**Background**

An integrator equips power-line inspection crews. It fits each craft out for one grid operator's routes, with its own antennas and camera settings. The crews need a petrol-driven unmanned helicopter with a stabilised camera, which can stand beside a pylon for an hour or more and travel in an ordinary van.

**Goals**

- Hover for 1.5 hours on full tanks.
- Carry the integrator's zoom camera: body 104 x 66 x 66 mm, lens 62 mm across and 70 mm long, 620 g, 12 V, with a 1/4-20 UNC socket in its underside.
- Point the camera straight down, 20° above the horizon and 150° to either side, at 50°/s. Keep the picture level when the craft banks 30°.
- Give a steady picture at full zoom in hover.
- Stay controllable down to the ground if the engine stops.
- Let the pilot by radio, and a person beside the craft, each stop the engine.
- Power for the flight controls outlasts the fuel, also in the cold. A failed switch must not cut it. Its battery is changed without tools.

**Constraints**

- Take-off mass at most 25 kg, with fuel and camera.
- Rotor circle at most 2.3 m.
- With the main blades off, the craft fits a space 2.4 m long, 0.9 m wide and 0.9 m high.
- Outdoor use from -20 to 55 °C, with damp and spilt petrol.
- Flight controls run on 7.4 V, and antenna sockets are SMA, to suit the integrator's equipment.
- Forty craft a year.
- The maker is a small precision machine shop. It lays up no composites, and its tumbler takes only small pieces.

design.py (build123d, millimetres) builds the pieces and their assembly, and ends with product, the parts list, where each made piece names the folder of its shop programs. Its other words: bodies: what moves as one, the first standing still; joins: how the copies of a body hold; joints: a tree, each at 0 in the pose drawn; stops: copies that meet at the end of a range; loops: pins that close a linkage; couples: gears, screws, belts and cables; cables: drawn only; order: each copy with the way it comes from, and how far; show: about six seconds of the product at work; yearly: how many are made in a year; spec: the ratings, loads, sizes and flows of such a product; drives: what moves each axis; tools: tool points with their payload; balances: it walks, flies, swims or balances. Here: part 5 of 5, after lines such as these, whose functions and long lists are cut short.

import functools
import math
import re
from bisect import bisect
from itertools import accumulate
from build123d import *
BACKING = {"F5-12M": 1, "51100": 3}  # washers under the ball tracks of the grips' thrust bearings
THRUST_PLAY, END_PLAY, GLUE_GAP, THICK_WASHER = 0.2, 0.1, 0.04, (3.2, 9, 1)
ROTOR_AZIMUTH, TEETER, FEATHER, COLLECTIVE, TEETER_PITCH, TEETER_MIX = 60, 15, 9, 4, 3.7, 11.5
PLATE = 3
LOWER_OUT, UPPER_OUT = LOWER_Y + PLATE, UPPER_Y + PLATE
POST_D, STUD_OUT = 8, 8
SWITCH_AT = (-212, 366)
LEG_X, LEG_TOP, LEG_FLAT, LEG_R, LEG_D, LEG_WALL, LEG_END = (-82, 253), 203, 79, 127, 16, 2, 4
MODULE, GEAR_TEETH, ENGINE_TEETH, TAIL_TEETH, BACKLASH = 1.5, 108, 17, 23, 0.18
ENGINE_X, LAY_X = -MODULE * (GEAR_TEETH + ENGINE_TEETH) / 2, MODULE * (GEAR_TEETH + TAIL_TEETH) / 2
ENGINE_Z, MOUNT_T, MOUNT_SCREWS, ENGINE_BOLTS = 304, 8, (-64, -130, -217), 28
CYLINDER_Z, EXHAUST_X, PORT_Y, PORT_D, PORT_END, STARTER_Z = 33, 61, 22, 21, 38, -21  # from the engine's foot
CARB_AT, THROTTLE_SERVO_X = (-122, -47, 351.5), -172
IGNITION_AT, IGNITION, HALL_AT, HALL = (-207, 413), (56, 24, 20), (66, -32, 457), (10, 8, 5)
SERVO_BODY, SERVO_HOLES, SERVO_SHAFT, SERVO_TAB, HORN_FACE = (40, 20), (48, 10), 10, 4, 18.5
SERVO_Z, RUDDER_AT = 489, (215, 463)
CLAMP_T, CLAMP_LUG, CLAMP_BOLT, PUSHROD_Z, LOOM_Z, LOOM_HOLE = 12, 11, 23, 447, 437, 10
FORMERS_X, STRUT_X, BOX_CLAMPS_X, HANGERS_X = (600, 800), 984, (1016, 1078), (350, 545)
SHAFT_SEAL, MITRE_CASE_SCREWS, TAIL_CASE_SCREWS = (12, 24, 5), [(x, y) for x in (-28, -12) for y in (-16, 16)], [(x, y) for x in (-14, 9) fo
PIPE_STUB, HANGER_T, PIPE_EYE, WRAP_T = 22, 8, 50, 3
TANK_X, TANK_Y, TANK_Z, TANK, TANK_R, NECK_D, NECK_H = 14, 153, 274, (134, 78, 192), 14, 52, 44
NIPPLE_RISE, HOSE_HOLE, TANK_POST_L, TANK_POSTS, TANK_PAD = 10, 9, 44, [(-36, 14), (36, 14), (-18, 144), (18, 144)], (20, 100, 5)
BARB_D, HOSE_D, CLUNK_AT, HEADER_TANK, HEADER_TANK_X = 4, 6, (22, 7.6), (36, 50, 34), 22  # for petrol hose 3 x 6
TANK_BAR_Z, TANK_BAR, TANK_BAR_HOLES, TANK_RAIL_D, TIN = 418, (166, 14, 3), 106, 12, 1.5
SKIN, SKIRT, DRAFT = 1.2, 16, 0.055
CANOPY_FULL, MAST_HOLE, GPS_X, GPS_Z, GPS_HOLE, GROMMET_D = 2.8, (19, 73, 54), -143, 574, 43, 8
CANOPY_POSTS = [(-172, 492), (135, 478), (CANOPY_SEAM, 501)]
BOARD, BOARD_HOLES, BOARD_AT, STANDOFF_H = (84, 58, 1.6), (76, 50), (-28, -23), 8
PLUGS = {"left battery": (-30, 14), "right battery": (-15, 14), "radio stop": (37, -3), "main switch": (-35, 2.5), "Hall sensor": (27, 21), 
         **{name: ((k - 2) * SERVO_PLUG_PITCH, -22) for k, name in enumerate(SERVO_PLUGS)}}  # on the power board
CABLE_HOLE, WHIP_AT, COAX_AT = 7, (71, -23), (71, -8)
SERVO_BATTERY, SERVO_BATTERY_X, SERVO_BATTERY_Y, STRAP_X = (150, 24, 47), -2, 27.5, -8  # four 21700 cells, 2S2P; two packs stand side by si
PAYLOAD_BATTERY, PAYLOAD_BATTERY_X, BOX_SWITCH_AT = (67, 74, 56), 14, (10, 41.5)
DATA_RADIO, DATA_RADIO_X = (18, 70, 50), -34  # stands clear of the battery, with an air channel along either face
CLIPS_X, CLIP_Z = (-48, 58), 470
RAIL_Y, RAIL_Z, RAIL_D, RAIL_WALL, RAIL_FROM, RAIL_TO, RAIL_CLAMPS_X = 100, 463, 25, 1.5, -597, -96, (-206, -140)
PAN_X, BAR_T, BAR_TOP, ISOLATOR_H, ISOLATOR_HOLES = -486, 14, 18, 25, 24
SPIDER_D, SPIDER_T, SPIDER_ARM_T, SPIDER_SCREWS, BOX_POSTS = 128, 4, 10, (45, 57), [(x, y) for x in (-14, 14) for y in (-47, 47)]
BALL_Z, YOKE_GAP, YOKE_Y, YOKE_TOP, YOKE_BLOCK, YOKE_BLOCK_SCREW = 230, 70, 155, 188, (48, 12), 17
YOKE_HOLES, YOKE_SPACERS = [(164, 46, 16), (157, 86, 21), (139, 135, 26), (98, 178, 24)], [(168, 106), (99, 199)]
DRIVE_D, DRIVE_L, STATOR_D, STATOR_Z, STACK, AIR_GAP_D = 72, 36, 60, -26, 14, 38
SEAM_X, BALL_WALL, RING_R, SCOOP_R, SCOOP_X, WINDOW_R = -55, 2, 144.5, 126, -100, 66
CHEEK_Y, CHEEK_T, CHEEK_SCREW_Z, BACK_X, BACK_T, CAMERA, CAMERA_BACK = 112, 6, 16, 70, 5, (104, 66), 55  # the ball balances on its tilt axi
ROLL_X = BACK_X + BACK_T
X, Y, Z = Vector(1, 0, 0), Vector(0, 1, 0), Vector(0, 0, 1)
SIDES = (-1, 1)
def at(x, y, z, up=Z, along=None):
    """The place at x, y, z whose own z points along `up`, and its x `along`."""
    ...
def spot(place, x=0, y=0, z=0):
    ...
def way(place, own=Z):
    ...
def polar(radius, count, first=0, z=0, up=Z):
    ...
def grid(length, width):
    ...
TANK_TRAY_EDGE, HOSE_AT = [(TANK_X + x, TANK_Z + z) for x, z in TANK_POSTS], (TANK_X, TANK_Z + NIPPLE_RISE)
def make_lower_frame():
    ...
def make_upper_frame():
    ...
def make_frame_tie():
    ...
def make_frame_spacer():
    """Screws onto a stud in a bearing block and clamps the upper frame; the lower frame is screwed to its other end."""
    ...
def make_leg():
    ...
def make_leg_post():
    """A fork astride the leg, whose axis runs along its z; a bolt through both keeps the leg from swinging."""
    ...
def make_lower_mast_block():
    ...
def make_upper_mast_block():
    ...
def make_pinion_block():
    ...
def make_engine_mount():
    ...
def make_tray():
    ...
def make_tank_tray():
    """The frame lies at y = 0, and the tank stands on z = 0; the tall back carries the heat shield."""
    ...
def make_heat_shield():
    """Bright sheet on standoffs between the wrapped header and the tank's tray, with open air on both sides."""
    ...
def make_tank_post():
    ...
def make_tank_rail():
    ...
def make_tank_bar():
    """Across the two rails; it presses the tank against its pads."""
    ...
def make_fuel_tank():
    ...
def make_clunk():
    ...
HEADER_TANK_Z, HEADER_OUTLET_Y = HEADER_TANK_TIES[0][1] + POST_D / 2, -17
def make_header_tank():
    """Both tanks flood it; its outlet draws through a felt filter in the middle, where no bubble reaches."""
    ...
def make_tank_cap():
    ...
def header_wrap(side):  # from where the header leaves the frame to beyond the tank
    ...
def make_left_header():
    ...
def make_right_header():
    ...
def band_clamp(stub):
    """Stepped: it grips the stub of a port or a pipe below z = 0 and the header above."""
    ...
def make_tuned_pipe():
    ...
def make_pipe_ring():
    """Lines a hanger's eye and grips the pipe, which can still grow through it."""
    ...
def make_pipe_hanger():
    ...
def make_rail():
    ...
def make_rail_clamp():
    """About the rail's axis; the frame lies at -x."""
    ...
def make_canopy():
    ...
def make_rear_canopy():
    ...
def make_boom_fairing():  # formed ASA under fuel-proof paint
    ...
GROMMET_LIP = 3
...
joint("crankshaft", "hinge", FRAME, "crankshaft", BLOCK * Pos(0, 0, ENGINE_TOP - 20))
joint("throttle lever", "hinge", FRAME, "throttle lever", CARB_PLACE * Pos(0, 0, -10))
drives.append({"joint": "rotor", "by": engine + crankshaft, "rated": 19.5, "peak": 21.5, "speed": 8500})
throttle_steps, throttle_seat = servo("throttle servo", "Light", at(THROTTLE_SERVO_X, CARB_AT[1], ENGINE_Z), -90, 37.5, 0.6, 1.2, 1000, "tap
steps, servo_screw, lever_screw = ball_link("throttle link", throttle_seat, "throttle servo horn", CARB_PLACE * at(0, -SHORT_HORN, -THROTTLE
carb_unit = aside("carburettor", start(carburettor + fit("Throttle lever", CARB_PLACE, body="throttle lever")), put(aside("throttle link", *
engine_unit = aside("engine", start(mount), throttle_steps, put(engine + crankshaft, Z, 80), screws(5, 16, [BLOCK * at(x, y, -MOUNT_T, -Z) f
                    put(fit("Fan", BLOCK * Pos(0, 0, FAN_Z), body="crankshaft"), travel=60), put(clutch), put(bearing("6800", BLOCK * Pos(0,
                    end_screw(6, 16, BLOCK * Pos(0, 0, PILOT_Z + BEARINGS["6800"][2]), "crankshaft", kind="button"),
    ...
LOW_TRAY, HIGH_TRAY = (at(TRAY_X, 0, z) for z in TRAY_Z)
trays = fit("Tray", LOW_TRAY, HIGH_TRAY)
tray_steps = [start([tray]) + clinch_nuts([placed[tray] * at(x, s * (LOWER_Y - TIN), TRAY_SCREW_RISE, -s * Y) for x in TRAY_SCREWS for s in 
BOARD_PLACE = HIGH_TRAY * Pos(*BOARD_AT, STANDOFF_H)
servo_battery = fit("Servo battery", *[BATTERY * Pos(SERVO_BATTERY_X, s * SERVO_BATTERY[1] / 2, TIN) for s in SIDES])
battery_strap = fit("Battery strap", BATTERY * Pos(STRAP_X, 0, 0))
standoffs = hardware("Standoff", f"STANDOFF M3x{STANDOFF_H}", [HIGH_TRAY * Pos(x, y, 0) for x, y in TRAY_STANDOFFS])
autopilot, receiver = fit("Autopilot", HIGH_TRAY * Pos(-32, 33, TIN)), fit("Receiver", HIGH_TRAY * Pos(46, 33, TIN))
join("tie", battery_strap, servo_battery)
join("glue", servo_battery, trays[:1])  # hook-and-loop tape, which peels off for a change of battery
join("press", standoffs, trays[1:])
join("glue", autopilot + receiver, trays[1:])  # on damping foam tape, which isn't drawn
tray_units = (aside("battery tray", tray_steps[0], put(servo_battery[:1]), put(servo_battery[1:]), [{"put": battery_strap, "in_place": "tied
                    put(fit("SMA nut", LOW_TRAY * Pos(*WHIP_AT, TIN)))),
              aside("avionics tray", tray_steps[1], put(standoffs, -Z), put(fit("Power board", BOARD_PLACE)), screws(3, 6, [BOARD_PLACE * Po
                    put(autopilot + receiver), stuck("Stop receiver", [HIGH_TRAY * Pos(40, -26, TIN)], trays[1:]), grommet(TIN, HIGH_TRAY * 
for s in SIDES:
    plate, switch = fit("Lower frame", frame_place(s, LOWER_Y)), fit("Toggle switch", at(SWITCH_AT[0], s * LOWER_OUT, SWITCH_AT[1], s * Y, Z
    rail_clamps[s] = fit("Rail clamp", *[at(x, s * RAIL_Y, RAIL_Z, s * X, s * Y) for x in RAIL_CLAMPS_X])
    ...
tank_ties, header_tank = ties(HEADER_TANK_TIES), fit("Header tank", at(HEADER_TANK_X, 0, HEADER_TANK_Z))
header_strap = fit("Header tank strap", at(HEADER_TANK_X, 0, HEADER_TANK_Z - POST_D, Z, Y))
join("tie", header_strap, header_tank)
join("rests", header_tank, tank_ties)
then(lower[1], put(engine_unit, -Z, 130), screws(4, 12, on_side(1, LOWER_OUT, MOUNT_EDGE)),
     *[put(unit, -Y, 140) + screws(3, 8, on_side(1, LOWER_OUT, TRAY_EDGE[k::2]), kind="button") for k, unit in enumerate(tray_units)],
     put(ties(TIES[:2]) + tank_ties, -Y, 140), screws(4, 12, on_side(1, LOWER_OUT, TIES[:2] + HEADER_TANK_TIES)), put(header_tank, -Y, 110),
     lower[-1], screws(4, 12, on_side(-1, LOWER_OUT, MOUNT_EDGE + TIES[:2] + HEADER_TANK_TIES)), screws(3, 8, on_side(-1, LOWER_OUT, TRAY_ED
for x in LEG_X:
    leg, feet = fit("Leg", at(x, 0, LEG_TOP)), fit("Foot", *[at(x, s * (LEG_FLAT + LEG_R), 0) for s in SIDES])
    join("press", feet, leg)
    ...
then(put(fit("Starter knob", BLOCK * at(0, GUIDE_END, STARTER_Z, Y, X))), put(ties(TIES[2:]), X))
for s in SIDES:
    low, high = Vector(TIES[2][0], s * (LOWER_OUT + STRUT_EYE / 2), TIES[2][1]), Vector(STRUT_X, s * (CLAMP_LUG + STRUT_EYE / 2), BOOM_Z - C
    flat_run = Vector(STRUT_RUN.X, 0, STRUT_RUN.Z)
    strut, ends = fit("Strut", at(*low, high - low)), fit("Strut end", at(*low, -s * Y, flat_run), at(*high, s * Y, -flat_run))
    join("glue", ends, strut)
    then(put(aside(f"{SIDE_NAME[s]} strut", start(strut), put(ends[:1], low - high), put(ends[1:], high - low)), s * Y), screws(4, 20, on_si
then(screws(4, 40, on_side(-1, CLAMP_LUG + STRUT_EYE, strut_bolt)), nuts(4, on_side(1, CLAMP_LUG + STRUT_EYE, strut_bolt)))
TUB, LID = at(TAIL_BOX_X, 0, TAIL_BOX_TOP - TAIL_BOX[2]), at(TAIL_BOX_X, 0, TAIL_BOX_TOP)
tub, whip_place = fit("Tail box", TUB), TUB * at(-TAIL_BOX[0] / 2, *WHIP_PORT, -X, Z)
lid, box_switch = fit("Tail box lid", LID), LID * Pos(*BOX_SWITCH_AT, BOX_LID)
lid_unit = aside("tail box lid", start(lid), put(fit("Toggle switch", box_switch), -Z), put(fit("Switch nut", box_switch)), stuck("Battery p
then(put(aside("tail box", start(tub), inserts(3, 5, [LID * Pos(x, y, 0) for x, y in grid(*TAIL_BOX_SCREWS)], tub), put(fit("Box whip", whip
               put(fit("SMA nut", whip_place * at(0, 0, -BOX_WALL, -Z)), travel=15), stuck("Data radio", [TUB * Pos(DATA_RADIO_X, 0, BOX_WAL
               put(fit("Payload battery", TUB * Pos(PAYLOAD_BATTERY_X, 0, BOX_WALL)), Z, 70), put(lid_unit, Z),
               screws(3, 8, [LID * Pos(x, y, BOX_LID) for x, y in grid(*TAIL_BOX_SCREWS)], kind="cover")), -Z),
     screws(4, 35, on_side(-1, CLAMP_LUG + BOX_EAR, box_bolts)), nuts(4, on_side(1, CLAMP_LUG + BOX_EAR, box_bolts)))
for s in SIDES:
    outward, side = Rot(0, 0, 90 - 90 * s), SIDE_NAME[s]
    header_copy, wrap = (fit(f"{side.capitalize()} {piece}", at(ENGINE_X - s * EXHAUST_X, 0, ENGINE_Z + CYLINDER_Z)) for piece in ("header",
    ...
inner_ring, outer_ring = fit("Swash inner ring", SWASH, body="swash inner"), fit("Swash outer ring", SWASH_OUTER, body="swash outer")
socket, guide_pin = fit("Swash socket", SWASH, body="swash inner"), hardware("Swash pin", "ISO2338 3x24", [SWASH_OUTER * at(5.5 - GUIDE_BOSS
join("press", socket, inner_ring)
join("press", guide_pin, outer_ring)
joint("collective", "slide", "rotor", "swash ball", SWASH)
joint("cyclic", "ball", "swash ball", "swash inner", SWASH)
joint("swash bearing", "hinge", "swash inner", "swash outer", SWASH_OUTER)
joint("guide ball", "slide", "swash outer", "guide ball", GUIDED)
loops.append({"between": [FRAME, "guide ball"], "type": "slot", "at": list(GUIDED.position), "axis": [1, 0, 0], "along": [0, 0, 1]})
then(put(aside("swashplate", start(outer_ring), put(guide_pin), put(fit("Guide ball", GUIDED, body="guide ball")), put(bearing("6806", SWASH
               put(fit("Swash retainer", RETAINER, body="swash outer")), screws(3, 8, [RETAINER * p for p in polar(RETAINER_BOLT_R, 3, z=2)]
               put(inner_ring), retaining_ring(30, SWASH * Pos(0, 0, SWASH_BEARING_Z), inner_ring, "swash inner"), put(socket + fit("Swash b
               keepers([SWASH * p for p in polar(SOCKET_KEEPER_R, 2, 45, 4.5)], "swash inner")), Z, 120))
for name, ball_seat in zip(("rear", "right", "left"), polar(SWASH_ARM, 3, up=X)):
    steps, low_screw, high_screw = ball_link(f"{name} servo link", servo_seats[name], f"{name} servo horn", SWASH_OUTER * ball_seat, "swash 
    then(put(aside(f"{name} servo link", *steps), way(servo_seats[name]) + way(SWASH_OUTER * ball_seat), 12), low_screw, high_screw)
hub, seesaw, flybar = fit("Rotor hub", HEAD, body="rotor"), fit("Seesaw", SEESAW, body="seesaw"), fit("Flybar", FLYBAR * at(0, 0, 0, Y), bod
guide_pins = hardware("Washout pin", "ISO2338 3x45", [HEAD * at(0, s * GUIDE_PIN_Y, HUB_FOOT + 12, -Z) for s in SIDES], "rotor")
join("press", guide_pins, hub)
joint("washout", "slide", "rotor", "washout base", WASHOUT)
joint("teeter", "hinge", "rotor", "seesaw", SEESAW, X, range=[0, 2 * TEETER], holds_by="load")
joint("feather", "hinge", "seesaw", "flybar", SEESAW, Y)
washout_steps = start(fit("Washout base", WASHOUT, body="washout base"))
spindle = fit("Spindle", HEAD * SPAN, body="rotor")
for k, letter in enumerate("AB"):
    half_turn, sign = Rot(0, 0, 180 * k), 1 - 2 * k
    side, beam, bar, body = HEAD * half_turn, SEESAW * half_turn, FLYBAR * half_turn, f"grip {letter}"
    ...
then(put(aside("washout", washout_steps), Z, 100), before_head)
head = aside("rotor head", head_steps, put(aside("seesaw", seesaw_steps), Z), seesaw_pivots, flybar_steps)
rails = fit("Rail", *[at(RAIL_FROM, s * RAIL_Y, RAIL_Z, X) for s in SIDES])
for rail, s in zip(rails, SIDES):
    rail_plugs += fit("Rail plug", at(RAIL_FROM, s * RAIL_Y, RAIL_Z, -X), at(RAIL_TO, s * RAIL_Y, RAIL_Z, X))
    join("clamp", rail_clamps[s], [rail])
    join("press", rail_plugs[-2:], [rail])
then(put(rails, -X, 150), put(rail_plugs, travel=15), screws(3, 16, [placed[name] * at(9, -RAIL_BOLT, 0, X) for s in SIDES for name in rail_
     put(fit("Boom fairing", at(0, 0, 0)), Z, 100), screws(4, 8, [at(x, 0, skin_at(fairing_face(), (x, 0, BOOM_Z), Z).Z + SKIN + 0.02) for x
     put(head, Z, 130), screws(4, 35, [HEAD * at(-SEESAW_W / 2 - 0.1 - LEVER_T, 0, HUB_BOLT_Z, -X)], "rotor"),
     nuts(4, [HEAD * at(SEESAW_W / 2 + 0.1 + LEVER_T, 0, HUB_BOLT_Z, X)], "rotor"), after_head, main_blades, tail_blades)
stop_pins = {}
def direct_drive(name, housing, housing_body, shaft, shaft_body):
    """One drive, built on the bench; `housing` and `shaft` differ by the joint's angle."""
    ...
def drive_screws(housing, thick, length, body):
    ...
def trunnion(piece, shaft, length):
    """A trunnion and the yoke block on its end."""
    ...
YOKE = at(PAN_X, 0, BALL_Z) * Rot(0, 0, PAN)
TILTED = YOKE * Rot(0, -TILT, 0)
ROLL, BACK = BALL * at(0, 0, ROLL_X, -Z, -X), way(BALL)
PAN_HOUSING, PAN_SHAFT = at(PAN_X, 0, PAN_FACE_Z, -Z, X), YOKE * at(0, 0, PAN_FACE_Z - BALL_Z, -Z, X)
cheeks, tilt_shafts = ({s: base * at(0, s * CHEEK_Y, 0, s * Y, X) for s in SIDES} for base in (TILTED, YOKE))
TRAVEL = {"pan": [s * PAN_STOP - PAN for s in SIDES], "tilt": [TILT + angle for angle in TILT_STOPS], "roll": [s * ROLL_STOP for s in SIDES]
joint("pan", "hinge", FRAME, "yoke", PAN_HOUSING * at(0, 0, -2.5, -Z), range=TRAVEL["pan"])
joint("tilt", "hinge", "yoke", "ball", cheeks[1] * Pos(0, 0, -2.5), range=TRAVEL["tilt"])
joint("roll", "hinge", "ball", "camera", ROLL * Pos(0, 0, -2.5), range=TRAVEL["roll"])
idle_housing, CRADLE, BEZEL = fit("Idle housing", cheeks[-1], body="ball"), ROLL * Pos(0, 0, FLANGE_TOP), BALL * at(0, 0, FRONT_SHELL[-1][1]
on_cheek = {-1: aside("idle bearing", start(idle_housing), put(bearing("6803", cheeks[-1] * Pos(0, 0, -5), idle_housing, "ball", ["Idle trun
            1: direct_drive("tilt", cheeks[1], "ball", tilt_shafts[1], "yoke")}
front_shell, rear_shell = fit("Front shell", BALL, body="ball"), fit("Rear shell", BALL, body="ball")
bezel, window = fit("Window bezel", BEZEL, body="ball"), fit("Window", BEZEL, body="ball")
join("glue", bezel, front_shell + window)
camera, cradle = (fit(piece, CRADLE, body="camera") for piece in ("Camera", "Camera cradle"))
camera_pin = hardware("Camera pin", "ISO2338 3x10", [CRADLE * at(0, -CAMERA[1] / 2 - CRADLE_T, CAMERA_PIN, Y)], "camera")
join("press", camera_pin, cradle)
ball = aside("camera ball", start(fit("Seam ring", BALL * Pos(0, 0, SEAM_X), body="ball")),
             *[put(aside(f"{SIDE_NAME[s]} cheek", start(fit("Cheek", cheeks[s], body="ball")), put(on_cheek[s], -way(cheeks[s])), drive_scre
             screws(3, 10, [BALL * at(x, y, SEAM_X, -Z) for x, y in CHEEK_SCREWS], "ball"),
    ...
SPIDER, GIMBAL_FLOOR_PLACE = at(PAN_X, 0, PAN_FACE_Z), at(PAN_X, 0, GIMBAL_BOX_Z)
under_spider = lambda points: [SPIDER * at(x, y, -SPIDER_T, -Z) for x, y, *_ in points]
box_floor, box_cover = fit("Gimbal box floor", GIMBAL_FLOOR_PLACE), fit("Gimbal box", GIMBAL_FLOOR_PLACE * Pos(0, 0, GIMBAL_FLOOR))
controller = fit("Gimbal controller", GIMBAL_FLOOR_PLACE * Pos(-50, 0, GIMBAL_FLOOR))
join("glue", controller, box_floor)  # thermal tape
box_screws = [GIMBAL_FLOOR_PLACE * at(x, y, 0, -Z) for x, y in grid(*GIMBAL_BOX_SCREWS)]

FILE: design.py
spider = aside("spider", start(fit("Spider plate", SPIDER * Pos(0, 0, -SPIDER_T))), put(direct_drive("pan", PAN_HOUSING, FRAME, PAN_SHAFT, "yoke"), Z), drive_screws(PAN_HOUSING, SPIDER_T, 10, FRAME),
               put(fit("Box post", *[SPIDER * Pos(x, y, 0) for x, y in BOX_POSTS])), screws(3, 12, under_spider(BOX_POSTS)), put(box_floor),
               screws(3, 8, [GIMBAL_FLOOR_PLACE * Pos(x, y, GIMBAL_FLOOR) for x, y in BOX_POSTS], kind="button"), put(controller),
               grommet(GIMBAL_FLOOR, GIMBAL_FLOOR_PLACE * Pos(*GIMBAL_CABLE_HOLE, GIMBAL_FLOOR), box_floor),
               put(aside("gimbal box", start(box_cover), inserts(3, 5, [p * Pos(0, 0, -GIMBAL_FLOOR) for p in box_screws], box_cover)), Z), screws(3, 8, box_screws, kind="cover"),
               *[put(fit("Spider arm", SPIDER * p * at(0, 0, 0, -Y, X)), way(p, X), 70) for p in polar(0, 4, 45)],
               screws(3, 12, under_spider([p.position for r in SPIDER_SCREWS for p in polar(r, 4, 45)])), trunnion("Trunnion", PAN_SHAFT, 50))
yoke_faces = [YOKE * at(s * YOKE_GAP / 2, 0, 0, s * X, s * Y) for s in SIDES]
yoke_plates = fit("Yoke plate", *yoke_faces, body="yoke")
bars = fit("Cross bar", *[at(PAN_X + s * RAIL_Y, 0, RAIL_Z, s * X, s * Y) for s in SIDES])
isolator_places = [at(PAN_X + x, y, RAIL_Z + BAR_TOP, Z, Y * math.copysign(1, y)) for x, y in grid(2 * RAIL_Y, 2 * RAIL_Y)]
join("clamp", bars, rails)
gimbal = aside("gimbal", start(ball), put(spider, Z), put(fit("Yoke spacer", *[YOKE * at(-YOKE_GAP / 2, s * y, z, X) for y, z in YOKE_SPACERS for s in SIDES], body="yoke"), Z),
               put(yoke_plates, travel=30), screws(3, 10, [face * Pos(y, z, PLATE) for face in yoke_faces for y, z in YOKE_SCREWS], "yoke", "button"),
               put(bars, travel=60), put(fit("Isolator", *isolator_places[:2]), -X), put(fit("Isolator", *isolator_places[2:]), X),
               screws(4, 12, [p * Pos(-ISOLATOR_HOLES, 0, 2) for p in isolator_places]), screws(4, 16, [p * Pos(0, 0, ISOLATOR_H + 9) for p in isolator_places], kind="button"))
then(put(gimbal, -X, 300), screws(4, 30, [p * Pos(ISOLATOR_HOLES, 0, 2) for p in isolator_places]))

# Canopy: each half lifts off its posts and slides away from the mast, with the head and all its links in place
grommet_places = [[p for s in SIDES for p in on_side(s, canopy_post_end(k), [point])] for k, point in enumerate(CANOPY_POSTS)]
grommets = [fit("Grommet", *pair) for pair in grommet_places]
for piece, own, s in zip(("Canopy", "Rear canopy"), grommets, SIDES):
    half = fit(piece, at(0, 0, 0))
    join("snap", own + grommets[2], half)
    then([{"put": aside(piece.lower(), start(half), put(own)), "path": [[0, 0, 50], [s * 300, 0, 0], [0, 0, 200]]}])
then(put(grommets[2]), screws(3, 16, [p * Pos(0, 0, 2 * GROMMET_LIP + SKIN - 0.5) for pair in grommet_places for p in pair], kind="cover"))


# ---------------------------------------------------------------- cables and hoses
def lead(d, finish, *corners):
    """A cable along straights with rounded corners; a corner that isn't on the airframe is (body, place)."""
    stops = [(c[0], Vector(c[1])) if isinstance(c, tuple) and len(c) == 2 else (FRAME, Vector(c)) for c in corners]
    runs = [b[1] - a[1] for a, b in zip(stops, stops[1:])]
    through = [(*stops[0], runs[0])]
    for k, (body, corner) in enumerate(stops[1:-1]):
        before, after = runs[k], runs[k + 1]
        reach = min(4 * d * math.tan(math.radians(before.get_angle(after)) / 2) + 0.5, before.length * (0.49 if k else 0.95), after.length * (0.49 if k < len(runs) - 2 else 0.95))
        through += [(body, corner - before.normalized() * reach, before), (body, corner + after.normalized() * reach, after)]
    return {"d": d, "finish": finish, "through": [[body, list(point), list(run.normalized())] for body, point, run in [*through, (*stops[-1], runs[-1])]]}


def plug(name, top, shift=0):
    """Up from a plug of the power board."""
    foot = spot(BOARD_PLACE, *PLUGS[name], BOARD[2]) + X * shift
    return foot, Vector(foot.X, foot.Y, top)


def into_drive(housing, body, shift=0):
    """Through a drive's cover to its winding."""
    return [(body, spot(housing * DRIVE_CABLE_HOLE, y=shift, z=z)) for z in (-DRIVE_L - 20, STATOR_Z - 4)]


def encoder_lead(housing, body):
    return lead(1, BLACK_WIRE, *[(body, spot(housing * Rot(0, 0, turn), r, 0, z)) for turn, r, z in ((60, 23, STATOR_Z - 4), (66, 23, -34.6), (90, 23, -34.6), (112, 20.5, -34.6))])


def into_ball(x, y):
    """From the gimbal controller through the pan shaft, down the yoke and through the tilt shaft; x and y set it beside its neighbours."""
    bow = [(0, 170), (62, 180), (116, 148), (152, 92), (182, 36), (182, 0), (CHEEK_Y + SHAFT_END + 4, 0)]
    return [(PAN_X - 32, 2 * x, 530), (PAN_X + x, y, 536), ("yoke", spot(YOKE, x, y, 250)), *[("yoke", spot(YOKE, x, a + y * (k == 0), b + y * (k > 4))) for k, (a, b) in enumerate(bow)]]


def through_formers(y):
    return [(FORMERS_X[1] + 30, y, LOOM_Z), (FORMERS_X[0] - 30, y, LOOM_Z)]


def in_ball(*corners):
    return [("ball", spot(TILTED, *corner)) for corner in corners]


BLACK_WIRE, RED_WIRE, FUEL_HOSE = "black rubber", "#b02820 rubber", "#d8c060 rubber"
NIPPLE_Y, NIPPLE_Z, SERVO_FOOT, PLUG_Z = TANK_Y - TANK[1] / 2 - 8, HOSE_AT[1], SERVO_Z - SERVO_BODY[1] / 2, ENGINE_Z + CYLINDER_Z
CARB_INLET, HEADER_OUTLET = Vector(CARB_AT) + 23 * X, Vector(HEADER_TANK_X - HEADER_TANK[0] / 2 - 17, HEADER_OUTLET_Y, NIPPLE_Z)

# 7.4 V: two 9 Ah servo batteries with 40 A protection, each through its own plug and diode -> two MOSFETs on the power board -> bus, 4 A mean and 26 A with every servo stalled.
#   Charged batteries outlast full tanks. The autopilot reads each battery's voltage ahead of its diode and sends both down the data link.
#   The main switch (right frame) closes to turn the MOSFETs off, so that a broken switch or lead leaves the bus on. No fuse is common to two loads.
#   Bus -> a 10 A fuse and a 10 A plug each -> three swash servos (5 A at stall), tail servo (6 A) and throttle servo (4 A); their pulses come from the autopilot's loom.
#   Bus -> 2 A fuse -> autopilot (0.4 A) -> receiver and GPS antenna with compass. Bus -> 5 V regulator -> Hall sensor, read by the autopilot. Bus -> 2 A fuse -> stop receiver.
#   Bus -> 2 A fuse -> ignition switch (left frame) -> a MOSFET that the autopilot holds on -> the stop receiver's latching relay -> ignition module (0.6 A) with its crank pick-up -> two HT leads.
#   Stop: either switch, the loss of the autopilot's run signal or the hand-held radio stop cuts the spark. All four break the feed, because the module's minus is earthed to the engine.
# 14.8 V: 9 Ah payload battery in the tail box -> 7.5 A fuse -> switch in the lid -> data radio (0.6 A) -> loom along the boom -> gimbal controller (1.5 A mean, 6 A peak).
#   Controller -> pan, tilt and roll motors (3 A drivers) with their encoders, and 12 V to the camera, through the hollow shafts.
# Petrol: a clunk in each tank -> header tank, which traps air and dirt -> cock -> carburettor. The hoses are wired over their barbs, which isn't drawn
cables = [
    *[lead(4, colour, *plug(name, 358, shift), (53, y + shift, 358), (53, y + shift, 272), (65, y + shift, 272))
      for name, y in (("left battery", 20), ("right battery", 39)) for colour, shift in ((RED_WIRE, 3.6), (BLACK_WIRE, -3.6))],
    lead(2.5, BLACK_WIRE, *plug("radio stop", 348), (172, -26, 348), (172, -26, 335.5)),
    lead(2.5, RED_WIRE, *plug("main switch", 346), (44, -21, 346), (44, -21, 290), (44, 40, 272), (-240, 32, 272), (-240, 32, SWITCH_AT[1]), (SWITCH_AT[0], 32, SWITCH_AT[1]), (SWITCH_AT[0], LOWER_OUT - 18, SWITCH_AT[1])),
    lead(3, RED_WIRE, *plug("ignition switch", 343), (58, -31, 343), (58, -31, 292), (46, -38, 271), (-240, -32, 271), (-240, -32, SWITCH_AT[1]), (SWITCH_AT[0], -32, SWITCH_AT[1]), (SWITCH_AT[0], 18 - LOWER_OUT, SWITCH_AT[1])),
    lead(2.5, RED_WIRE, *plug("ignition", 350), (48, -15, 350), (48, -15, 300), (48, 52, 277), (-240, 44, 277), (-240, 44, 396), (-219, 50, 396)),
    lead(4, BLACK_WIRE, (-205, 42, 392), (-205, 24, 392), (-205, 24, PLUG_Z), (-205, 8, PLUG_Z)),
    lead(4, BLACK_WIRE, (-195, 47, 401), (24, 47, 401), (24, 30, PLUG_Z), (22, 8, PLUG_Z)),
    lead(2, BLACK_WIRE, (ENGINE_X - 14, 30, 356), (ENGINE_X - 22, 54, 356), (ENGINE_X - 26, 54, 393), (-195, 54, 393)),
    lead(2.5, BLACK_WIRE, *plug("throttle servo", 350), (52, -52, 350), (52, -52, 277), (-140, -52, 277), (THROTTLE_SERVO_X + 10, CARB_AT[1], 282)),
    lead(2.5, BLACK_WIRE, *plug("left servo", 400), (104, -33, 440), (88, -33, CLIP_Z), (-74, -33, CLIP_Z), (-74, -33, SERVO_FOOT)),
    lead(2.5, BLACK_WIRE, *plug("right servo", 360), (104, 32, 360), (104, 32, 440), (88, 32, CLIP_Z), (-74, 32, CLIP_Z), (-74, 32, SERVO_FOOT)),
    lead(2.5, BLACK_WIRE, *plug("rear servo", 366), (112, 47, 366), (112, 47, 440), (100, 47, 464), (100, 47, SERVO_FOOT)),
    lead(2.5, BLACK_WIRE, *plug("tail servo", 352), (192, -52, 352), (192, -46, 400), (192, -44, RUDDER_AT[1] - SERVO_BODY[1] / 2)),
    lead(2, BLACK_WIRE, *plug("Hall sensor", 374), (96, -41, 374), (96, -41, HALL_AT[2] + 2.5), Vector(HALL_AT) + (HALL[0] / 2, 0, 2.5)),
    lead(3.5, "#d8d8d8 rubber", *plug("autopilot", 352), (116, 32, 352), (116, 32, 337.5)),
    lead(2, BLACK_WIRE, (145, 33, 329), (167, 33, 329)),
    lead(2.5, BLACK_WIRE, (92, 41, 337.5), (92, 41, 452), (80, 41, CLIP_Z), (-87, 41, CLIP_Z), (-87, 41, 522), (GPS_X, 12, 522), (GPS_X, 12, GPS_Z)),
    lead(2.5, BLACK_WIRE, spot(LOW_TRAY, *WHIP_AT, 7), spot(LOW_TRAY, *WHIP_AT, 22), spot(LOW_TRAY, *COAX_AT, 42), spot(HIGH_TRAY, *COAX_AT, 28), (200, 36, 348), (200, 36, 335.5)),
    lead(3, BLACK_WIRE, (1012, 27, 365), (1012, 27, 436), (970, 14, 436), *through_formers(-2), (300, 20, 438), (216, 20, 438), (216, 20, 356), (138, 20, 356), (138, 20, 337.5)),
    lead(4, BLACK_WIRE, (1018, 26, 365), (1018, 26, 442), (970, 15, 442), *through_formers(1.7), (300, 14, 445), (200, 14, 446), (184, 21, 422), (184, 55, 412), (98, 55, 412),
         (98, 37, 446), (84, 36.5, CLIP_Z), (-60, 36.5, CLIP_Z), (-84, 36.5, 475), (-250, 30, 475), (-300, 20, 492),
         (PAN_X + GIMBAL_CABLE_HOLE[0], GIMBAL_CABLE_HOLE[1], 492), (PAN_X + GIMBAL_CABLE_HOLE[0], GIMBAL_CABLE_HOLE[1], 534), (PAN_X + 10, 33, 534), (PAN_X - 32, 30, 527)),
    *[lead(2, colour, *[spot(TUB, *corner) for corner in corners]) for colour, corners in (
        (RED_WIRE, [(33, 37, 10), (33, 43, 10), (22, 43, 10)]), (RED_WIRE, [(14, 41.5, 18), (14, 41.5, 50)]),
        (RED_WIRE, [(6, 41.5, 50), (6, 41.5, 36), (-30, 43, 36), (-30, 35, 36)]), (BLACK_WIRE, [(-30, 35, 24), (-30, 44, 24), (-12, 44, 24), (-12, 37, 24)]))],
    lead(1.2, BLACK_WIRE, *[spot(TUB, x, WHIP_PORT[0], z) for x, z in ((-46, WHIP_PORT[1]), (-45, WHIP_PORT[1] + 2), (-45, 60), (DATA_RADIO_X, 60), (DATA_RADIO_X, 52))]),
    lead(3, BLACK_WIRE, (PAN_X - 32, -16, 528), *into_drive(PAN_HOUSING, FRAME)),
    lead(3, BLACK_WIRE, *into_ball(-2, -1), *in_ball((-2, 52, -1)), *into_drive(cheeks[1], "ball")),
    lead(3, BLACK_WIRE, *into_ball(2, -1), *in_ball((2, 52, -1), (44, 54, -4), (ROLL_X + 54, 54, -4)), *into_drive(ROLL, "ball")),
    lead(3, BLACK_WIRE, *into_ball(0, 2.4), *in_ball((0, 50, 2.4), (44, 54, 4), (ROLL_X + 41, 54, 4), (ROLL_X + 63, 28, 0), (ROLL_X + 63, 0, 0)), ("camera", spot(ROLL, z=-20)), ("camera", spot(CRADLE, z=CAMERA_GAP))),
    *[encoder_lead(housing, body) for housing, body in ((PAN_HOUSING, FRAME), (cheeks[1], "ball"), (ROLL, "ball"))],
    *[lead(HOSE_D, FUEL_HOSE, (TANK_X + CLUNK_AT[0], s * TANK_Y, TANK_Z + CLUNK_AT[1]), (TANK_X, s * TANK_Y, TANK_Z + CLUNK_AT[1]), (TANK_X, s * (NIPPLE_Y + 16), NIPPLE_Z)) for s in SIDES],
    *[lead(HOSE_D, FUEL_HOSE, (TANK_X, s * NIPPLE_Y, NIPPLE_Z), (TANK_X, s * (HEADER_TANK[1] / 2 + 8), NIPPLE_Z)) for s in SIDES],
    lead(HOSE_D, FUEL_HOSE, HEADER_OUTLET, HEADER_OUTLET - 18 * X, (-54, CARB_INLET.Y, NIPPLE_Z), (-82, CARB_INLET.Y, NIPPLE_Z), (-82, CARB_INLET.Y, CARB_INLET.Z), CARB_INLET),
    lead(2.5, "#d8d8d8 rubber", spot(BLOCK, 0, GUIDE_END - 8, STARTER_Z), spot(BLOCK, 0, GUIDE_END + 8, STARTER_Z)),
]

if __name__ == "__main__":
    assembly = Compound(children=[
        *[place * make_upper_frame() for place in places["Upper frame"]],  # Upper frame
        *[place * make_rear_canopy_post() for place in places["Rear canopy post"]],  # Rear canopy post
        *[place * make_middle_canopy_post() for place in places["Middle canopy post"]],  # Middle canopy post
        *[place * make_servo() for place in places["Swash servo"]],  # Swash servo
        *[place * make_long_horn() for place in places["Swash servo horn"]],  # Swash servo horn
        *[place * standard("ISO4762 M3x12") for place in places["Screw M3x12, thread lock"]],  # Screw M3x12, thread lock
        *[place * standard("ISO10511 M3") for place in places["Lock nut M3"]],  # Lock nut M3
        *[place * make_servo() for place in places["Tail servo"]],  # Tail servo
        *[place * make_short_horn() for place in places["Tail servo horn"]],  # Tail servo horn
        *[place * case(*HALL) for place in places["Hall sensor"]],  # Hall sensor
        *[place * standard("ISO4762 M3x10") for place in places["Screw M3x10, thread lock"]],  # Screw M3x10, thread lock
        *[place * make_cable_clip() for place in places["Cable clip"]],  # Cable clip
        *[place * make_lower_mast_block() for place in places["Lower mast block"]],  # Lower mast block
        *[place * make_upper_mast_block() for place in places["Upper mast block"]],  # Upper mast block
        *[place * make_mast() for place in places["Mast"]],  # Mast
        *[place * make_main_gear() for place in places["Main gear"]],  # Main gear
        *[place * make_gear_hub() for place in places["Gear hub"]],  # Gear hub
        *[place * make_sprag_bearing() for place in places["Sprag bearing"]],  # Sprag bearing
        *[place * sprag_key(*SLEEVE_KEY) for place in places["Sleeve key"]],  # Sleeve key
        *[place * sprag_key(*HUB_KEY) for place in places["Hub key"]],  # Hub key
        *[place * snap_ring(20) for place in places["Snap ring 20"]],  # Snap ring 20
        *[place * make_gear_sleeve() for place in places["Gear sleeve"]],  # Gear sleeve
        *[place * make_tail_gear() for place in places["Tail gear"]],  # Tail gear
        *[place * standard("MAGNET 6x3") for place in places["Magnet"]],  # Magnet

        *[place * make_mast_collar() for place in places["Mast collar"]],  # Mast collar
        *[place * bearing_ring("6902", True) for place in places["Bearing 6902 outer ring"]],  # Bearing 6902 outer ring
        *[place * bearing_ring("6902", False) for place in places["Bearing 6902 inner ring"]],  # Bearing 6902 inner ring
        *[place * standard("ISO4026 M4x20") for place in places["Set screw M4x20, thread lock"]],  # Set screw M4x20, thread lock
        *[place * make_frame_spacer() for place in places["Frame spacer"]],  # Frame spacer
        *[place * make_swash_guide() for place in places["Swash guide"]],  # Swash guide
        *[place * standard("ISO4762 M3x20") for place in places["Screw M3x20, thread lock"]],  # Screw M3x20, thread lock
        *[place * standard("ISO4762 M4x12") for place in places["Screw M4x12, thread lock"]],  # Screw M4x12, thread lock
        *[place * standard("ISO7380 M4x12") for place in places["Button screw M4x12, thread lock"]],  # Button screw M4x12, thread lock
        *[place * standard("ISO7380 M3x6") for place in places["Button screw M3x6, thread lock"]],  # Button screw M3x6, thread lock
        *[place * standard("ISO4762 M4x30") for place in places["Screw M4x30, thread lock"]],  # Screw M4x30, thread lock
        *[place * standard("ISO10511 M4") for place in places["Lock nut M4"]],  # Lock nut M4
        *[place * bearing_ring("51102", True) for place in places["Thrust bearing 51102 outer washer"]],  # Thrust bearing 51102 outer washer
        *[place * bearing_ring("51102", False) for place in places["Thrust bearing 51102 inner washer"]],  # Thrust bearing 51102 inner washer
        *[place * make_pinion_block() for place in places["Pinion block"]],  # Pinion block
        *[place * make_engine_pinion() for place in places["Engine pinion"]],  # Engine pinion
        *[place * bearing_ring("6900", True) for place in places["Bearing 6900 outer ring"]],  # Bearing 6900 outer ring
        *[place * bearing_ring("6900", False) for place in places["Bearing 6900 inner ring"]],  # Bearing 6900 inner ring
        *[place * standard("ISO7089 M6") for place in places["Washer M6"]],  # Washer M6
        *[place * standard("ISO4762 M6x12") for place in places["Screw M6x12, thread lock"]],  # Screw M6x12, thread lock
        *[place * make_clutch_bell() for place in places["Clutch bell"]],  # Clutch bell
        *[place * make_clutch_liner() for place in places["Clutch liner"]],  # Clutch liner
        *[place * make_gps_plate() for place in places["GPS plate"]],  # GPS plate
        *[place * make_gps_post() for place in places["GPS post"]],  # GPS post
        *[place * make_gps_antenna() for place in places["GPS antenna"]],  # GPS antenna
        *[place * standard("ISO8752 4x20") for place in places["Spring pin 4x20"]],  # Spring pin 4x20
        *[place * standard("ISO4762 M3x8") for place in places["Screw M3x8, thread lock"]],  # Screw M3x8, thread lock
        *[place * make_tail_pinion() for place in places["Tail pinion"]],  # Tail pinion
        *[place * ring(*SHAFT_SEAL) for place in places["Shaft seal"]],  # Shaft seal
        *[place * make_mitre_gear() for place in places["Mitre gear"]],  # Mitre gear
        *[place * standard("ISO8752 2.5x16") for place in places["Spring pin 2.5x16"]],  # Spring pin 2.5x16
        *[place * make_tail_case() for place in places["Tail case"]],  # Tail case
        *[place * make_tail_shaft() for place in places["Tail shaft"]],  # Tail shaft
        *[place * make_tail_tube() for place in places["Tail tube"]],  # Tail tube
        *[place * make_tail_hub() for place in places["Tail hub"]],  # Tail hub
        *[place * make_slider_sleeve() for place in places["Slider sleeve"]],  # Slider sleeve
        *[place * make_pitch_yoke() for place in places["Pitch yoke"]],  # Pitch yoke
        *[place * make_slider_ring() for place in places["Slider ring"]],  # Slider ring
        *[place * bearing_ring("6800", True) for place in places["Bearing 6800 outer ring"]],  # Bearing 6800 outer ring
        *[place * bearing_ring("6800", False) for place in places["Bearing 6800 inner ring"]],  # Bearing 6800 inner ring
        *[place * ring(*THICK_WASHER) for place in places["Thick washer"]],  # Thick washer
        *[place * snap_ring(10) for place in places["Snap ring 10"]],  # Snap ring 10
        *[place * make_ball_stud() for place in places["Ball stud"]],  # Ball stud
        *[place * make_tail_grip() for place in places["Tail grip"]],  # Tail grip
        *[place * bearing_ring("685", True) for place in places["Bearing 685 outer ring"]],  # Bearing 685 outer ring
        *[place * bearing_ring("685", False) for place in places["Bearing 685 inner ring"]],  # Bearing 685 inner ring
        *[place * ring(6, 12, BACKING["F5-12M"]) for place in places["Thrust shim"]],  # Thrust shim
        *[place * bearing_ring("F5-12M", True) for place in places["Thrust bearing F5-12M outer washer"]],  # Thrust bearing F5-12M outer washer
        *[place * bearing_ring("F5-12M", False) for place in places["Thrust bearing F5-12M inner washer"]],  # Thrust bearing F5-12M inner washer
        *[place * make_drag_link() for place in places["Drag link"]],  # Drag link
        *[place * standard("ROD M3x14") for place in places["Link rod M3x14"]],  # Link rod M3x14
        *[place * make_rod_end() for place in places["Rod end"]],  # Rod end
        *[place * make_link_ball() for place in places["Link ball"]],  # Link ball
        *[place * standard("ISO4762 M3x14") for place in places["Screw M3x14, thread lock"]],  # Screw M3x14, thread lock
        *[place * make_pivot_bush() for place in places["Pivot bush"]],  # Pivot bush
        *[place * make_tail_blade() for place in places["Tail blade"]],  # Tail blade
        *[place * make_tail_bush() for place in places["Tail bush"]],  # Tail bush
        *[place * make_boom() for place in places["Boom"]],  # Boom
        *[place * make_boom_block() for place in places["Boom block"]],  # Boom block
        *[place * make_boom_clamp() for place in places["Boom clamp"]],  # Boom clamp
        *[place * make_fairing_former() for place in places["Fairing former"]],  # Fairing former
        *[place * make_box_clamp() for place in places["Box clamp"]],  # Box clamp
        *[place * make_pipe_hanger() for place in places["Pipe hanger"]],  # Pipe hanger
        *[place * make_bearing_holder() for place in places["Bearing holder"]],  # Bearing holder
        *[place * bearing_ring("688", True) for place in places["Bearing 688 outer ring"]],  # Bearing 688 outer ring
        *[place * bearing_ring("688", False) for place in places["Bearing 688 inner ring"]],  # Bearing 688 inner ring
        *[place * cable_grommet(CLAMP_T, LOOM_HOLE) for place in places["Loom grommet"]],  # Loom grommet
        *[place * make_mitre_cover() for place in places["Mitre cover"]],  # Mitre cover
        *[place * standard("ISO4026 M3x12") for place in places["Set screw M3x12, thread lock"]],  # Set screw M3x12, thread lock
        *[place * standard("ISO4026 M3x8") for place in places["Set screw M3x8, thread lock"]],  # Set screw M3x8, thread lock
        *[place * standard("ISO4762 M3x30") for place in places["Screw M3x30, thread lock"]],  # Screw M3x30, thread lock
        *[place * standard("ISO4762 M4x20") for place in places["Screw M4x20, thread lock"]],  # Screw M4x20, thread lock
        *[place * standard("ISO4026 M4x12") for place in places["Set screw M4x12, thread lock"]],  # Set screw M4x12, thread lock
        *[place * make_tail_spacer() for place in places["Tail spacer"]],  # Tail spacer
        *[place * standard("ISO7089 M4") for place in places["Washer M4"]],  # Washer M4
        *[place * standard("ISO4762 M4x8") for place in places["Screw M4x8, thread lock"]],  # Screw M4x8, thread lock
        *[place * make_tail_case_cover() for place in places["Tail case cover"]],  # Tail case cover
        *[place * make_crank_bracket() for place in places["Crank bracket"]],  # Crank bracket
        *[place * standard("ISO7380 M3x8") for place in places["Button screw M3x8, thread lock"]],  # Button screw M3x8, thread lock
        *[place * make_bellcrank() for place in places["Bellcrank"]],  # Bellcrank
        *[place * make_fin() for place in places["Fin"]],  # Fin
        *[place * standard("ISO7380 M3x10") for place in places["Button screw M3x10, thread lock"]],  # Button screw M3x10, thread lock
        *[place * make_pushrod() for place in places["Pushrod"]],  # Pushrod
        *[place * make_engine_mount() for place in places["Engine mount"]],  # Engine mount
        *[place * make_engine() for place in places["Engine"]],  # Engine
        *[place * make_crankshaft() for place in places["Crankshaft"]],  # Crankshaft
        *[place * make_carburettor() for place in places["Carburettor"]],  # Carburettor
        *[place * make_air_filter() for place in places["Air filter"]],  # Air filter
        *[place * make_plug_cap() for place in places["Plug cap"]],  # Plug cap
        *[place * band_clamp(PORT_D) for place in places["Exhaust clamp"]],  # Exhaust clamp
        *[place * make_clutch() for place in places["Clutch"]],  # Clutch
        *[place * make_servo() for place in places["Light servo"]],  # Light servo
        *[place * make_short_horn() for place in places["Light servo horn"]],  # Light servo horn
        *[place * standard("ROD M3x32") for place in places["Link rod M3x32"]],  # Link rod M3x32
        *[place * make_throttle_lever() for place in places["Throttle lever"]],  # Throttle lever
        *[place * standard("ISO4762 M5x16") for place in places["Screw M5x16, thread lock"]],  # Screw M5x16, thread lock
        *[place * make_fan() for place in places["Fan"]],  # Fan
        *[place * standard("ISO7380 M6x16") for place in places["Button screw M6x16, thread lock"]],  # Button screw M6x16, thread lock
        *[place * make_fan_shroud() for place in places["Fan shroud"]],  # Fan shroud
        *[place * standard("ISO4762 M3x6") for place in places["Screw M3x6, thread lock"]],  # Screw M3x6, thread lock
        *[place * make_cylinder_hood() for place in places["Cylinder hood"]],  # Cylinder hood
        *[place * standard("ISO4762 M4x25") for place in places["Screw M4x25, thread lock"]],  # Screw M4x25, thread lock
        *[place * make_air_duct() for place in places["Air duct"]],  # Air duct
        *[place * make_tray() for place in places["Tray"]],  # Tray
        *[place * standard("CLINCH M3") for place in places["Clinch nut"]],  # Clinch nut
        *[place * case(*SERVO_BATTERY) for place in places["Servo battery"]],  # Servo battery
        *[place * strap(2 * SERVO_BATTERY[1], SERVO_BATTERY[2] + TIN) for place in places["Battery strap"]],  # Battery strap
        *[place * standard("STANDOFF M3x8") for place in places["Standoff"]],  # Standoff
        *[place * case(70, 44, 16) for place in places["Autopilot"]],  # Autopilot
        *[place * case(42, 26, 14) for place in places["Receiver"]],  # Receiver
        *[place * turned((0, -226), (5, -226, 2), (5, 0), (3.175, 0), (3.175, 7), (0, 7)) for place in places["Belly whip"]],  # Belly whip
        *[place * ring(6.35, 9, 2) for place in places["SMA nut"]],  # SMA nut
        *[place * make_power_board() for place in places["Power board"]],  # Power board
        *[place * case(40, 25, 14) for place in places["Stop receiver"]],  # Stop receiver
        *[place * cable_grommet(TIN) for place in places["Cable grommet 1.5"]],  # Cable grommet 1.5
        *[place * make_lower_frame() for place in places["Lower frame"]],  # Lower frame
        *[place * make_toggle_switch() for place in places["Toggle switch"]],  # Toggle switch
        *[place * make_rail_clamp() for place in places["Rail clamp"]],  # Rail clamp
        *[place * cable_grommet(PLATE, HOSE_HOLE) for place in places["Hose grommet"]],  # Hose grommet
        *[place * make_tank_post() for place in places["Tank post"]],  # Tank post
        *[place * make_tank_rail() for place in places["Tank rail"]],  # Tank rail
        *[place * standard("ISO7380 M4x10") for place in places["Button screw M4x10, thread lock"]],  # Button screw M4x10, thread lock
        *[place * make_switch_nut() for place in places["Switch nut"]],  # Switch nut
        *[place * make_front_canopy_post() for place in places["Front canopy post"]],  # Front canopy post
        *[place * case(*IGNITION) for place in places["Ignition module"]],  # Ignition module
        *[place * make_frame_tie() for place in places["Frame tie"]],  # Frame tie
        *[place * make_header_tank() for place in places["Header tank"]],  # Header tank
        *[place * strap(HEADER_TANK[0], HEADER_TANK[2] + POST_D) for place in places["Header tank strap"]],  # Header tank strap
        *[place * make_leg() for place in places["Leg"]],  # Leg
        *[place * turned((0, 0), (10, 0, 2), (10, 20), (LEG_D / 2 - 0.25, 20), (LEG_D / 2 - 0.25, LEG_END), (0, LEG_END)) for place in places["Foot"]],  # Foot
        *[place * make_leg_post() for place in places["Leg post"]],  # Leg post
        *[place * standard("ISO4762 M5x35") for place in places["Screw M5x35, thread lock"]],  # Screw M5x35, thread lock
        *[place * standard("ISO10511 M5") for place in places["Lock nut M5"]],  # Lock nut M5
        *[place * make_starter_knob() for place in places["Starter knob"]],  # Starter knob
        *[place * make_strut() for place in places["Strut"]],  # Strut
        *[place * make_strut_end() for place in places["Strut end"]],  # Strut end
        *[place * standard("ISO4762 M4x40") for place in places["Screw M4x40, thread lock"]],  # Screw M4x40, thread lock
        *[place * make_tail_box() for place in places["Tail box"]],  # Tail box
        *[place * make_tail_box_lid() for place in places["Tail box lid"]],  # Tail box lid
        *[place * case(40, 40, 5) for place in places["Battery pad"]],  # Battery pad
        *[place * standard("INSERT M3x5") for place in places["Insert M3"]],  # Insert M3
        *[place * make_box_whip() for place in places["Box whip"]],  # Box whip
        *[place * case(*DATA_RADIO) for place in places["Data radio"]],  # Data radio
        *[place * case(24, 8, 16) for place in places["Fuse holder"]],  # Fuse holder
        *[place * case(*PAYLOAD_BATTERY) for place in places["Payload battery"]],  # Payload battery
        *[place * standard("ISO7380 M3x8") for place in places["Cover screw M3x8"]],  # Cover screw M3x8
        *[place * standard("ISO4762 M4x35") for place in places["Screw M4x35, thread lock"]],  # Screw M4x35, thread lock
        *[place * make_left_header() for place in places["Left header"]],  # Left header
        *[place * header_wrap(-1) for place in places["Left header wrap"]],  # Left header wrap
        *[place * band_clamp(PIPE_STUB) for place in places["Pipe coupler"]],  # Pipe coupler
        *[place * make_tuned_pipe() for place in places["Tuned pipe"]],  # Tuned pipe
        *[place * make_pipe_ring() for place in places["Pipe ring"]],  # Pipe ring
        *[place * make_fuel_tank() for place in places["Fuel tank"]],  # Fuel tank
        *[place * make_tank_cap() for place in places["Tank cap"]],  # Tank cap
        *[place * make_clunk() for place in places["Clunk"]],  # Clunk
        *[place * make_tank_tray() for place in places["Tank tray"]],  # Tank tray
        *[place * make_heat_shield() for place in places["Heat shield"]],  # Heat shield
        *[place * standard("ISO7380 M4x8") for place in places["Button screw M4x8, thread lock"]],  # Button screw M4x8, thread lock
        *[place * case(*TANK_PAD) for place in places["Tank pad"]],  # Tank pad
        *[place * make_tank_bar() for place in places["Tank bar"]],  # Tank bar
        *[place * make_right_header() for place in places["Right header"]],  # Right header
        *[place * header_wrap(1) for place in places["Right header wrap"]],  # Right header wrap
        *[place * make_swash_inner_ring() for place in places["Swash inner ring"]],  # Swash inner ring
        *[place * make_swash_outer_ring() for place in places["Swash outer ring"]],  # Swash outer ring
        *[place * make_swash_socket() for place in places["Swash socket"]],  # Swash socket
        *[place * standard("ISO2338 3x24") for place in places["Swash pin"]],  # Swash pin
        *[place * make_guide_ball() for place in places["Guide ball"]],  # Guide ball
        *[place * bearing_ring("6806", True) for place in places["Bearing 6806 outer ring"]],  # Bearing 6806 outer ring
        *[place * bearing_ring("6806", False) for place in places["Bearing 6806 inner ring"]],  # Bearing 6806 inner ring
        *[place * make_swash_retainer() for place in places["Swash retainer"]],  # Swash retainer
        *[place * snap_ring(30) for place in places["Snap ring 30"]],  # Snap ring 30
        *[place * make_swash_ball() for place in places["Swash ball"]],  # Swash ball
        *[place * standard("ROD M3x40") for place in places["Link rod M3x40"]],  # Link rod M3x40

        *[place * make_rotor_hub() for place in places["Rotor hub"]],  # Rotor hub
        *[place * make_seesaw() for place in places["Seesaw"]],  # Seesaw
        *[place * make_flybar() for place in places["Flybar"]],  # Flybar
        *[place * standard("ISO2338 3x45") for place in places["Washout pin"]],  # Washout pin
        *[place * make_washout_base() for place in places["Washout base"]],  # Washout base
        *[place * make_spindle() for place in places["Spindle"]],  # Spindle
        *[place * make_washout_arm() for place in places["Washout arm"]],  # Washout arm
        *[place * standard("ROD M3x16") for place in places["Link rod M3x16"]],  # Link rod M3x16
        *[place * make_damper() for place in places["Damper"]],  # Damper
        *[place * make_grip_spacer() for place in places["Grip spacer"]],  # Grip spacer
        *[place * make_blade_grip() for place in places["Blade grip"]],  # Blade grip
        *[place * make_backing_washer() for place in places["Backing washer"]],  # Backing washer
        *[place * bearing_ring("51100", True) for place in places["Thrust bearing 51100 outer washer"]],  # Thrust bearing 51100 outer washer
        *[place * bearing_ring("51100", False) for place in places["Thrust bearing 51100 inner washer"]],  # Thrust bearing 51100 inner washer
        *[place * make_spindle_washer() for place in places["Spindle washer"]],  # Spindle washer
        *[place * standard("ISO4762 M6x20") for place in places["Screw M6x20, thread lock"]],  # Screw M6x20, thread lock
        *[place * make_pitch_arm() for place in places["Pitch arm"]],  # Pitch arm
        *[place * make_mixer() for place in places["Mixer"]],  # Mixer
        *[place * standard("ROD M3x80") for place in places["Link rod M3x80"]],  # Link rod M3x80
        *[place * standard("ROD M3x74") for place in places["Link rod M3x74"]],  # Link rod M3x74
        *[place * ring(5.05, 6.9, 0.5) for place in places["Shim"]],  # Shim
        *[place * make_flybar_arm() for place in places["Flybar arm"]],  # Flybar arm
        *[place * standard("ISO4026 M3x4") for place in places["Set screw M3x4, thread lock"]],  # Set screw M3x4, thread lock
        *[place * make_paddle() for place in places["Paddle"]],  # Paddle
        *[place * make_flybar_weight() for place in places["Flybar weight"]],  # Flybar weight
        *[place * standard("ISO4035 M5") for place in places["Jam nut"]],  # Jam nut
        *[place * standard("INSERT M5x8") for place in places["Insert M5"]],  # Insert M5
        *[place * make_main_blade() for place in places["Main blade"]],  # Main blade
        *[place * make_root_bush() for place in places["Root bush"]],  # Root bush
        *[place * make_nose_weight() for place in places["Nose weight"]],  # Nose weight
        *[place * make_root_doubler() for place in places["Root doubler"]],  # Root doubler
        *[place * standard("ISO7380 M4x30") for place in places["Button screw M4x30, thread lock"]],  # Button screw M4x30, thread lock
        *[place * standard("ISO4762 M6x40") for place in places["Blade bolt"]],  # Blade bolt
        *[place * standard("ISO10511 M6") for place in places["Lock nut M6"]],  # Lock nut M6
        *[place * make_rail() for place in places["Rail"]],  # Rail
        *[place * make_rail_plug() for place in places["Rail plug"]],  # Rail plug
        *[place * standard("ISO4762 M3x16") for place in places["Screw M3x16, thread lock"]],  # Screw M3x16, thread lock
        *[place * make_boom_fairing() for place in places["Boom fairing"]],  # Boom fairing
        *[place * standard("ISO7380 M4x8") for place in places["Cover screw M4x8"]],  # Cover screw M4x8
        *[place * make_idle_housing() for place in places["Idle housing"]],  # Idle housing
        *[place * bearing_ring("6803", True) for place in places["Bearing 6803 outer ring"]],  # Bearing 6803 outer ring
        *[place * bearing_ring("6803", False) for place in places["Bearing 6803 inner ring"]],  # Bearing 6803 inner ring
        *[place * make_drive_housing() for place in places["Drive housing"]],  # Drive housing
        *[place * make_motor_stator() for place in places["Motor stator"]],  # Motor stator
        *[place * make_drive_cover() for place in places["Drive cover"]],  # Drive cover
        *[place * case(9, 16, 2.4) for place in places["Encoder head"]],  # Encoder head
        *[place * make_drive_shaft() for place in places["Drive shaft"]],  # Drive shaft
        *[place * make_rotor_carrier() for place in places["Rotor carrier"]],  # Rotor carrier
        *[place * ring(30, AIR_GAP_D, STACK) for place in places["Motor rotor"]],  # Motor rotor
        *[place * ring(22, 33, 2) for place in places["Encoder ring"]],  # Encoder ring
        *[place * standard("ISO2338 3x12") for place in places["Stop pin"]],  # Stop pin
        *[place * cable_grommet(COVER_T) for place in places["Cable grommet 2.5"]],  # Cable grommet 2.5
        *[place * make_nut_spacer() for place in places["Nut spacer"]],  # Nut spacer
        *[place * make_lock_nut() for place in places["Lock nut"]],  # Lock nut
        *[place * make_front_shell() for place in places["Front shell"]],  # Front shell
        *[place * make_rear_shell() for place in places["Rear shell"]],  # Rear shell
        *[place * make_window_bezel() for place in places["Window bezel"]],  # Window bezel
        *[place * ring(0, 2 * WINDOW_R - 10, 3) for place in places["Window"]],  # Window
        *[place * make_camera() for place in places["Camera"]],  # Camera
        *[place * make_camera_cradle() for place in places["Camera cradle"]],  # Camera cradle
        *[place * standard("ISO2338 3x10") for place in places["Camera pin"]],  # Camera pin
        *[place * make_seam_ring() for place in places["Seam ring"]],  # Seam ring
        *[place * make_cheek() for place in places["Cheek"]],  # Cheek
        *[place * standard("ISO7380 M3x12") for place in places["Button screw M3x12, thread lock"]],  # Button screw M3x12, thread lock
        *[place * make_back_plate() for place in places["Back plate"]],  # Back plate
        *[place * turned((0, -14), (3.175, -14), (3.175, 0), (6, 0), (6, 3, 0.5), (0, 3)) for place in places["Camera screw"]],  # Camera screw
        *[place * standard("INSERT M4x6") for place in places["Insert M4"]],  # Insert M4
        *[place * standard("ISO4762 M4x55") for place in places["Screw M4x55, thread lock"]],  # Screw M4x55, thread lock
        *[place * make_idle_trunnion() for place in places["Idle trunnion"]],  # Idle trunnion
        *[place * make_yoke_block() for place in places["Yoke block"]],  # Yoke block
        *[place * make_trunnion() for place in places["Trunnion"]],  # Trunnion
        *[place * standard("ISO4762 M3x50") for place in places["Screw M3x50, thread lock"]],  # Screw M3x50, thread lock
        *[place * make_gimbal_box_floor() for place in places["Gimbal box floor"]],  # Gimbal box floor
        *[place * make_gimbal_box() for place in places["Gimbal box"]],  # Gimbal box
        *[place * case(36, 70, 12) for place in places["Gimbal controller"]],  # Gimbal controller
        *[place * make_spider_plate() for place in places["Spider plate"]],  # Spider plate
        *[place * make_box_post() for place in places["Box post"]],  # Box post
        *[place * cable_grommet(GIMBAL_FLOOR) for place in places["Cable grommet 2"]],  # Cable grommet 2
        *[place * make_spider_arm() for place in places["Spider arm"]],  # Spider arm
        *[place * make_yoke_plate() for place in places["Yoke plate"]],  # Yoke plate
        *[place * make_cross_bar() for place in places["Cross bar"]],  # Cross bar
        *[place * make_yoke_spacer() for place in places["Yoke spacer"]],  # Yoke spacer
        *[place * make_isolator() for place in places["Isolator"]],  # Isolator
        *[place * standard("ISO7380 M4x16") for place in places["Button screw M4x16, thread lock"]],  # Button screw M4x16, thread lock
        *[place * make_grommet() for place in places["Grommet"]],  # Grommet
        *[place * make_canopy() for place in places["Canopy"]],  # Canopy
        *[place * make_rear_canopy() for place in places["Rear canopy"]],  # Rear canopy
        *[place * standard("ISO7380 M3x16") for place in places["Cover screw M3x16"]],  # Cover screw M3x16
    ])


def controls(turn, collective, lateral, fore_aft, rudder, throttle):
    """The servos' angles for a setting of the sticks, with the flybar flying level."""
    return {"rotor": turn, "teeter": TEETER, "left servo": lateral + collective + fore_aft / 2, "right servo": lateral - collective - fore_aft / 2, "rear servo": fore_aft - collective,
            "tail servo": rudder, "throttle servo": throttle}

product = {
    "name": "Gasoline unmanned helicopter with gimbal camera ball",
    "yearly": 40,
    "pieces": pieces,
    "bodies": bodies,
    "joins": joins,
    "joints": joints,
    "loops": loops,
    "stops": [*[{"joint": "teeter", "at": angle, "between": seesaw + hub} for angle in (0, 2 * TEETER)],
              *[{"joint": name, "at": angle, "between": [*stop_pins[name], plate]} for name, plate in (("pan", "Spider plate-1"), ("tilt", "Cheek-2"), ("roll", "Back plate-1")) for angle in TRAVEL[name]]],
    "couples": [
        {"follows": "engine pinion", "drive": "rotor", "ratio": GEAR_TEETH / ENGINE_TEETH, "between": engine_pinion + gear},
        {"follows": "crankshaft", "drive": "engine pinion", "ratio": 1, "between": clutch + liner, "friction": True},
        {"follows": "tail pinion", "drive": "rotor", "ratio": GEAR_TEETH / TAIL_TEETH, "between": tail_pinion + tail_gear},
        {"follows": "tail tube", "drive": "tail pinion", "ratio": -1, "between": front_mitre + lay_mitre},
        {"follows": "tail rotor", "drive": "tail tube", "ratio": -1, "between": tail_mitre + rear_mitre},
    ],
    "drives": drives,
    "tools": [{"on": camera[0], "at": list(spot(CRADLE, z=CAMERA_GAP + CAMERA[0] + LENS_L - 5)), "payload_kg": 0}],
    "balances": True,
    "cables": cables,
    "order": groups + order,
    "show": [
        {"move": controls(180, -22, 0, 0, 0, 30) | {"pan": 25, "tilt": -10}, "seconds": 1.5},
        {"move": controls(450, 22, 0, 0, 18, 30) | {"pan": 55, "tilt": -40}, "seconds": 1.5, "steady": True},
        {"move": controls(720, 8, 7, -6, -18, 20) | {"pan": -110, "tilt": -75, "roll": 30}, "seconds": 1.5, "steady": True},
        {"move": controls(900, 0, 0, 0, 0, 0) | {"pan": 0, "tilt": 0, "roll": 0}, "seconds": 1.5},
    ],
    "spec": {"grams": 19000, "volts": 7.4, "use": "vehicle, outdoor", "celsius": [-20, 55],
             "flows": [{"of": "petrol", "bar": 0, "in": [TANK_X, s * TANK_Y, TANK_Z + TANK[2] + NECK_H + 26], "out": [TANK_X, s * (NIPPLE_Y + 1), NIPPLE_Z], "bore": 1.5} for s in SIDES]},
}
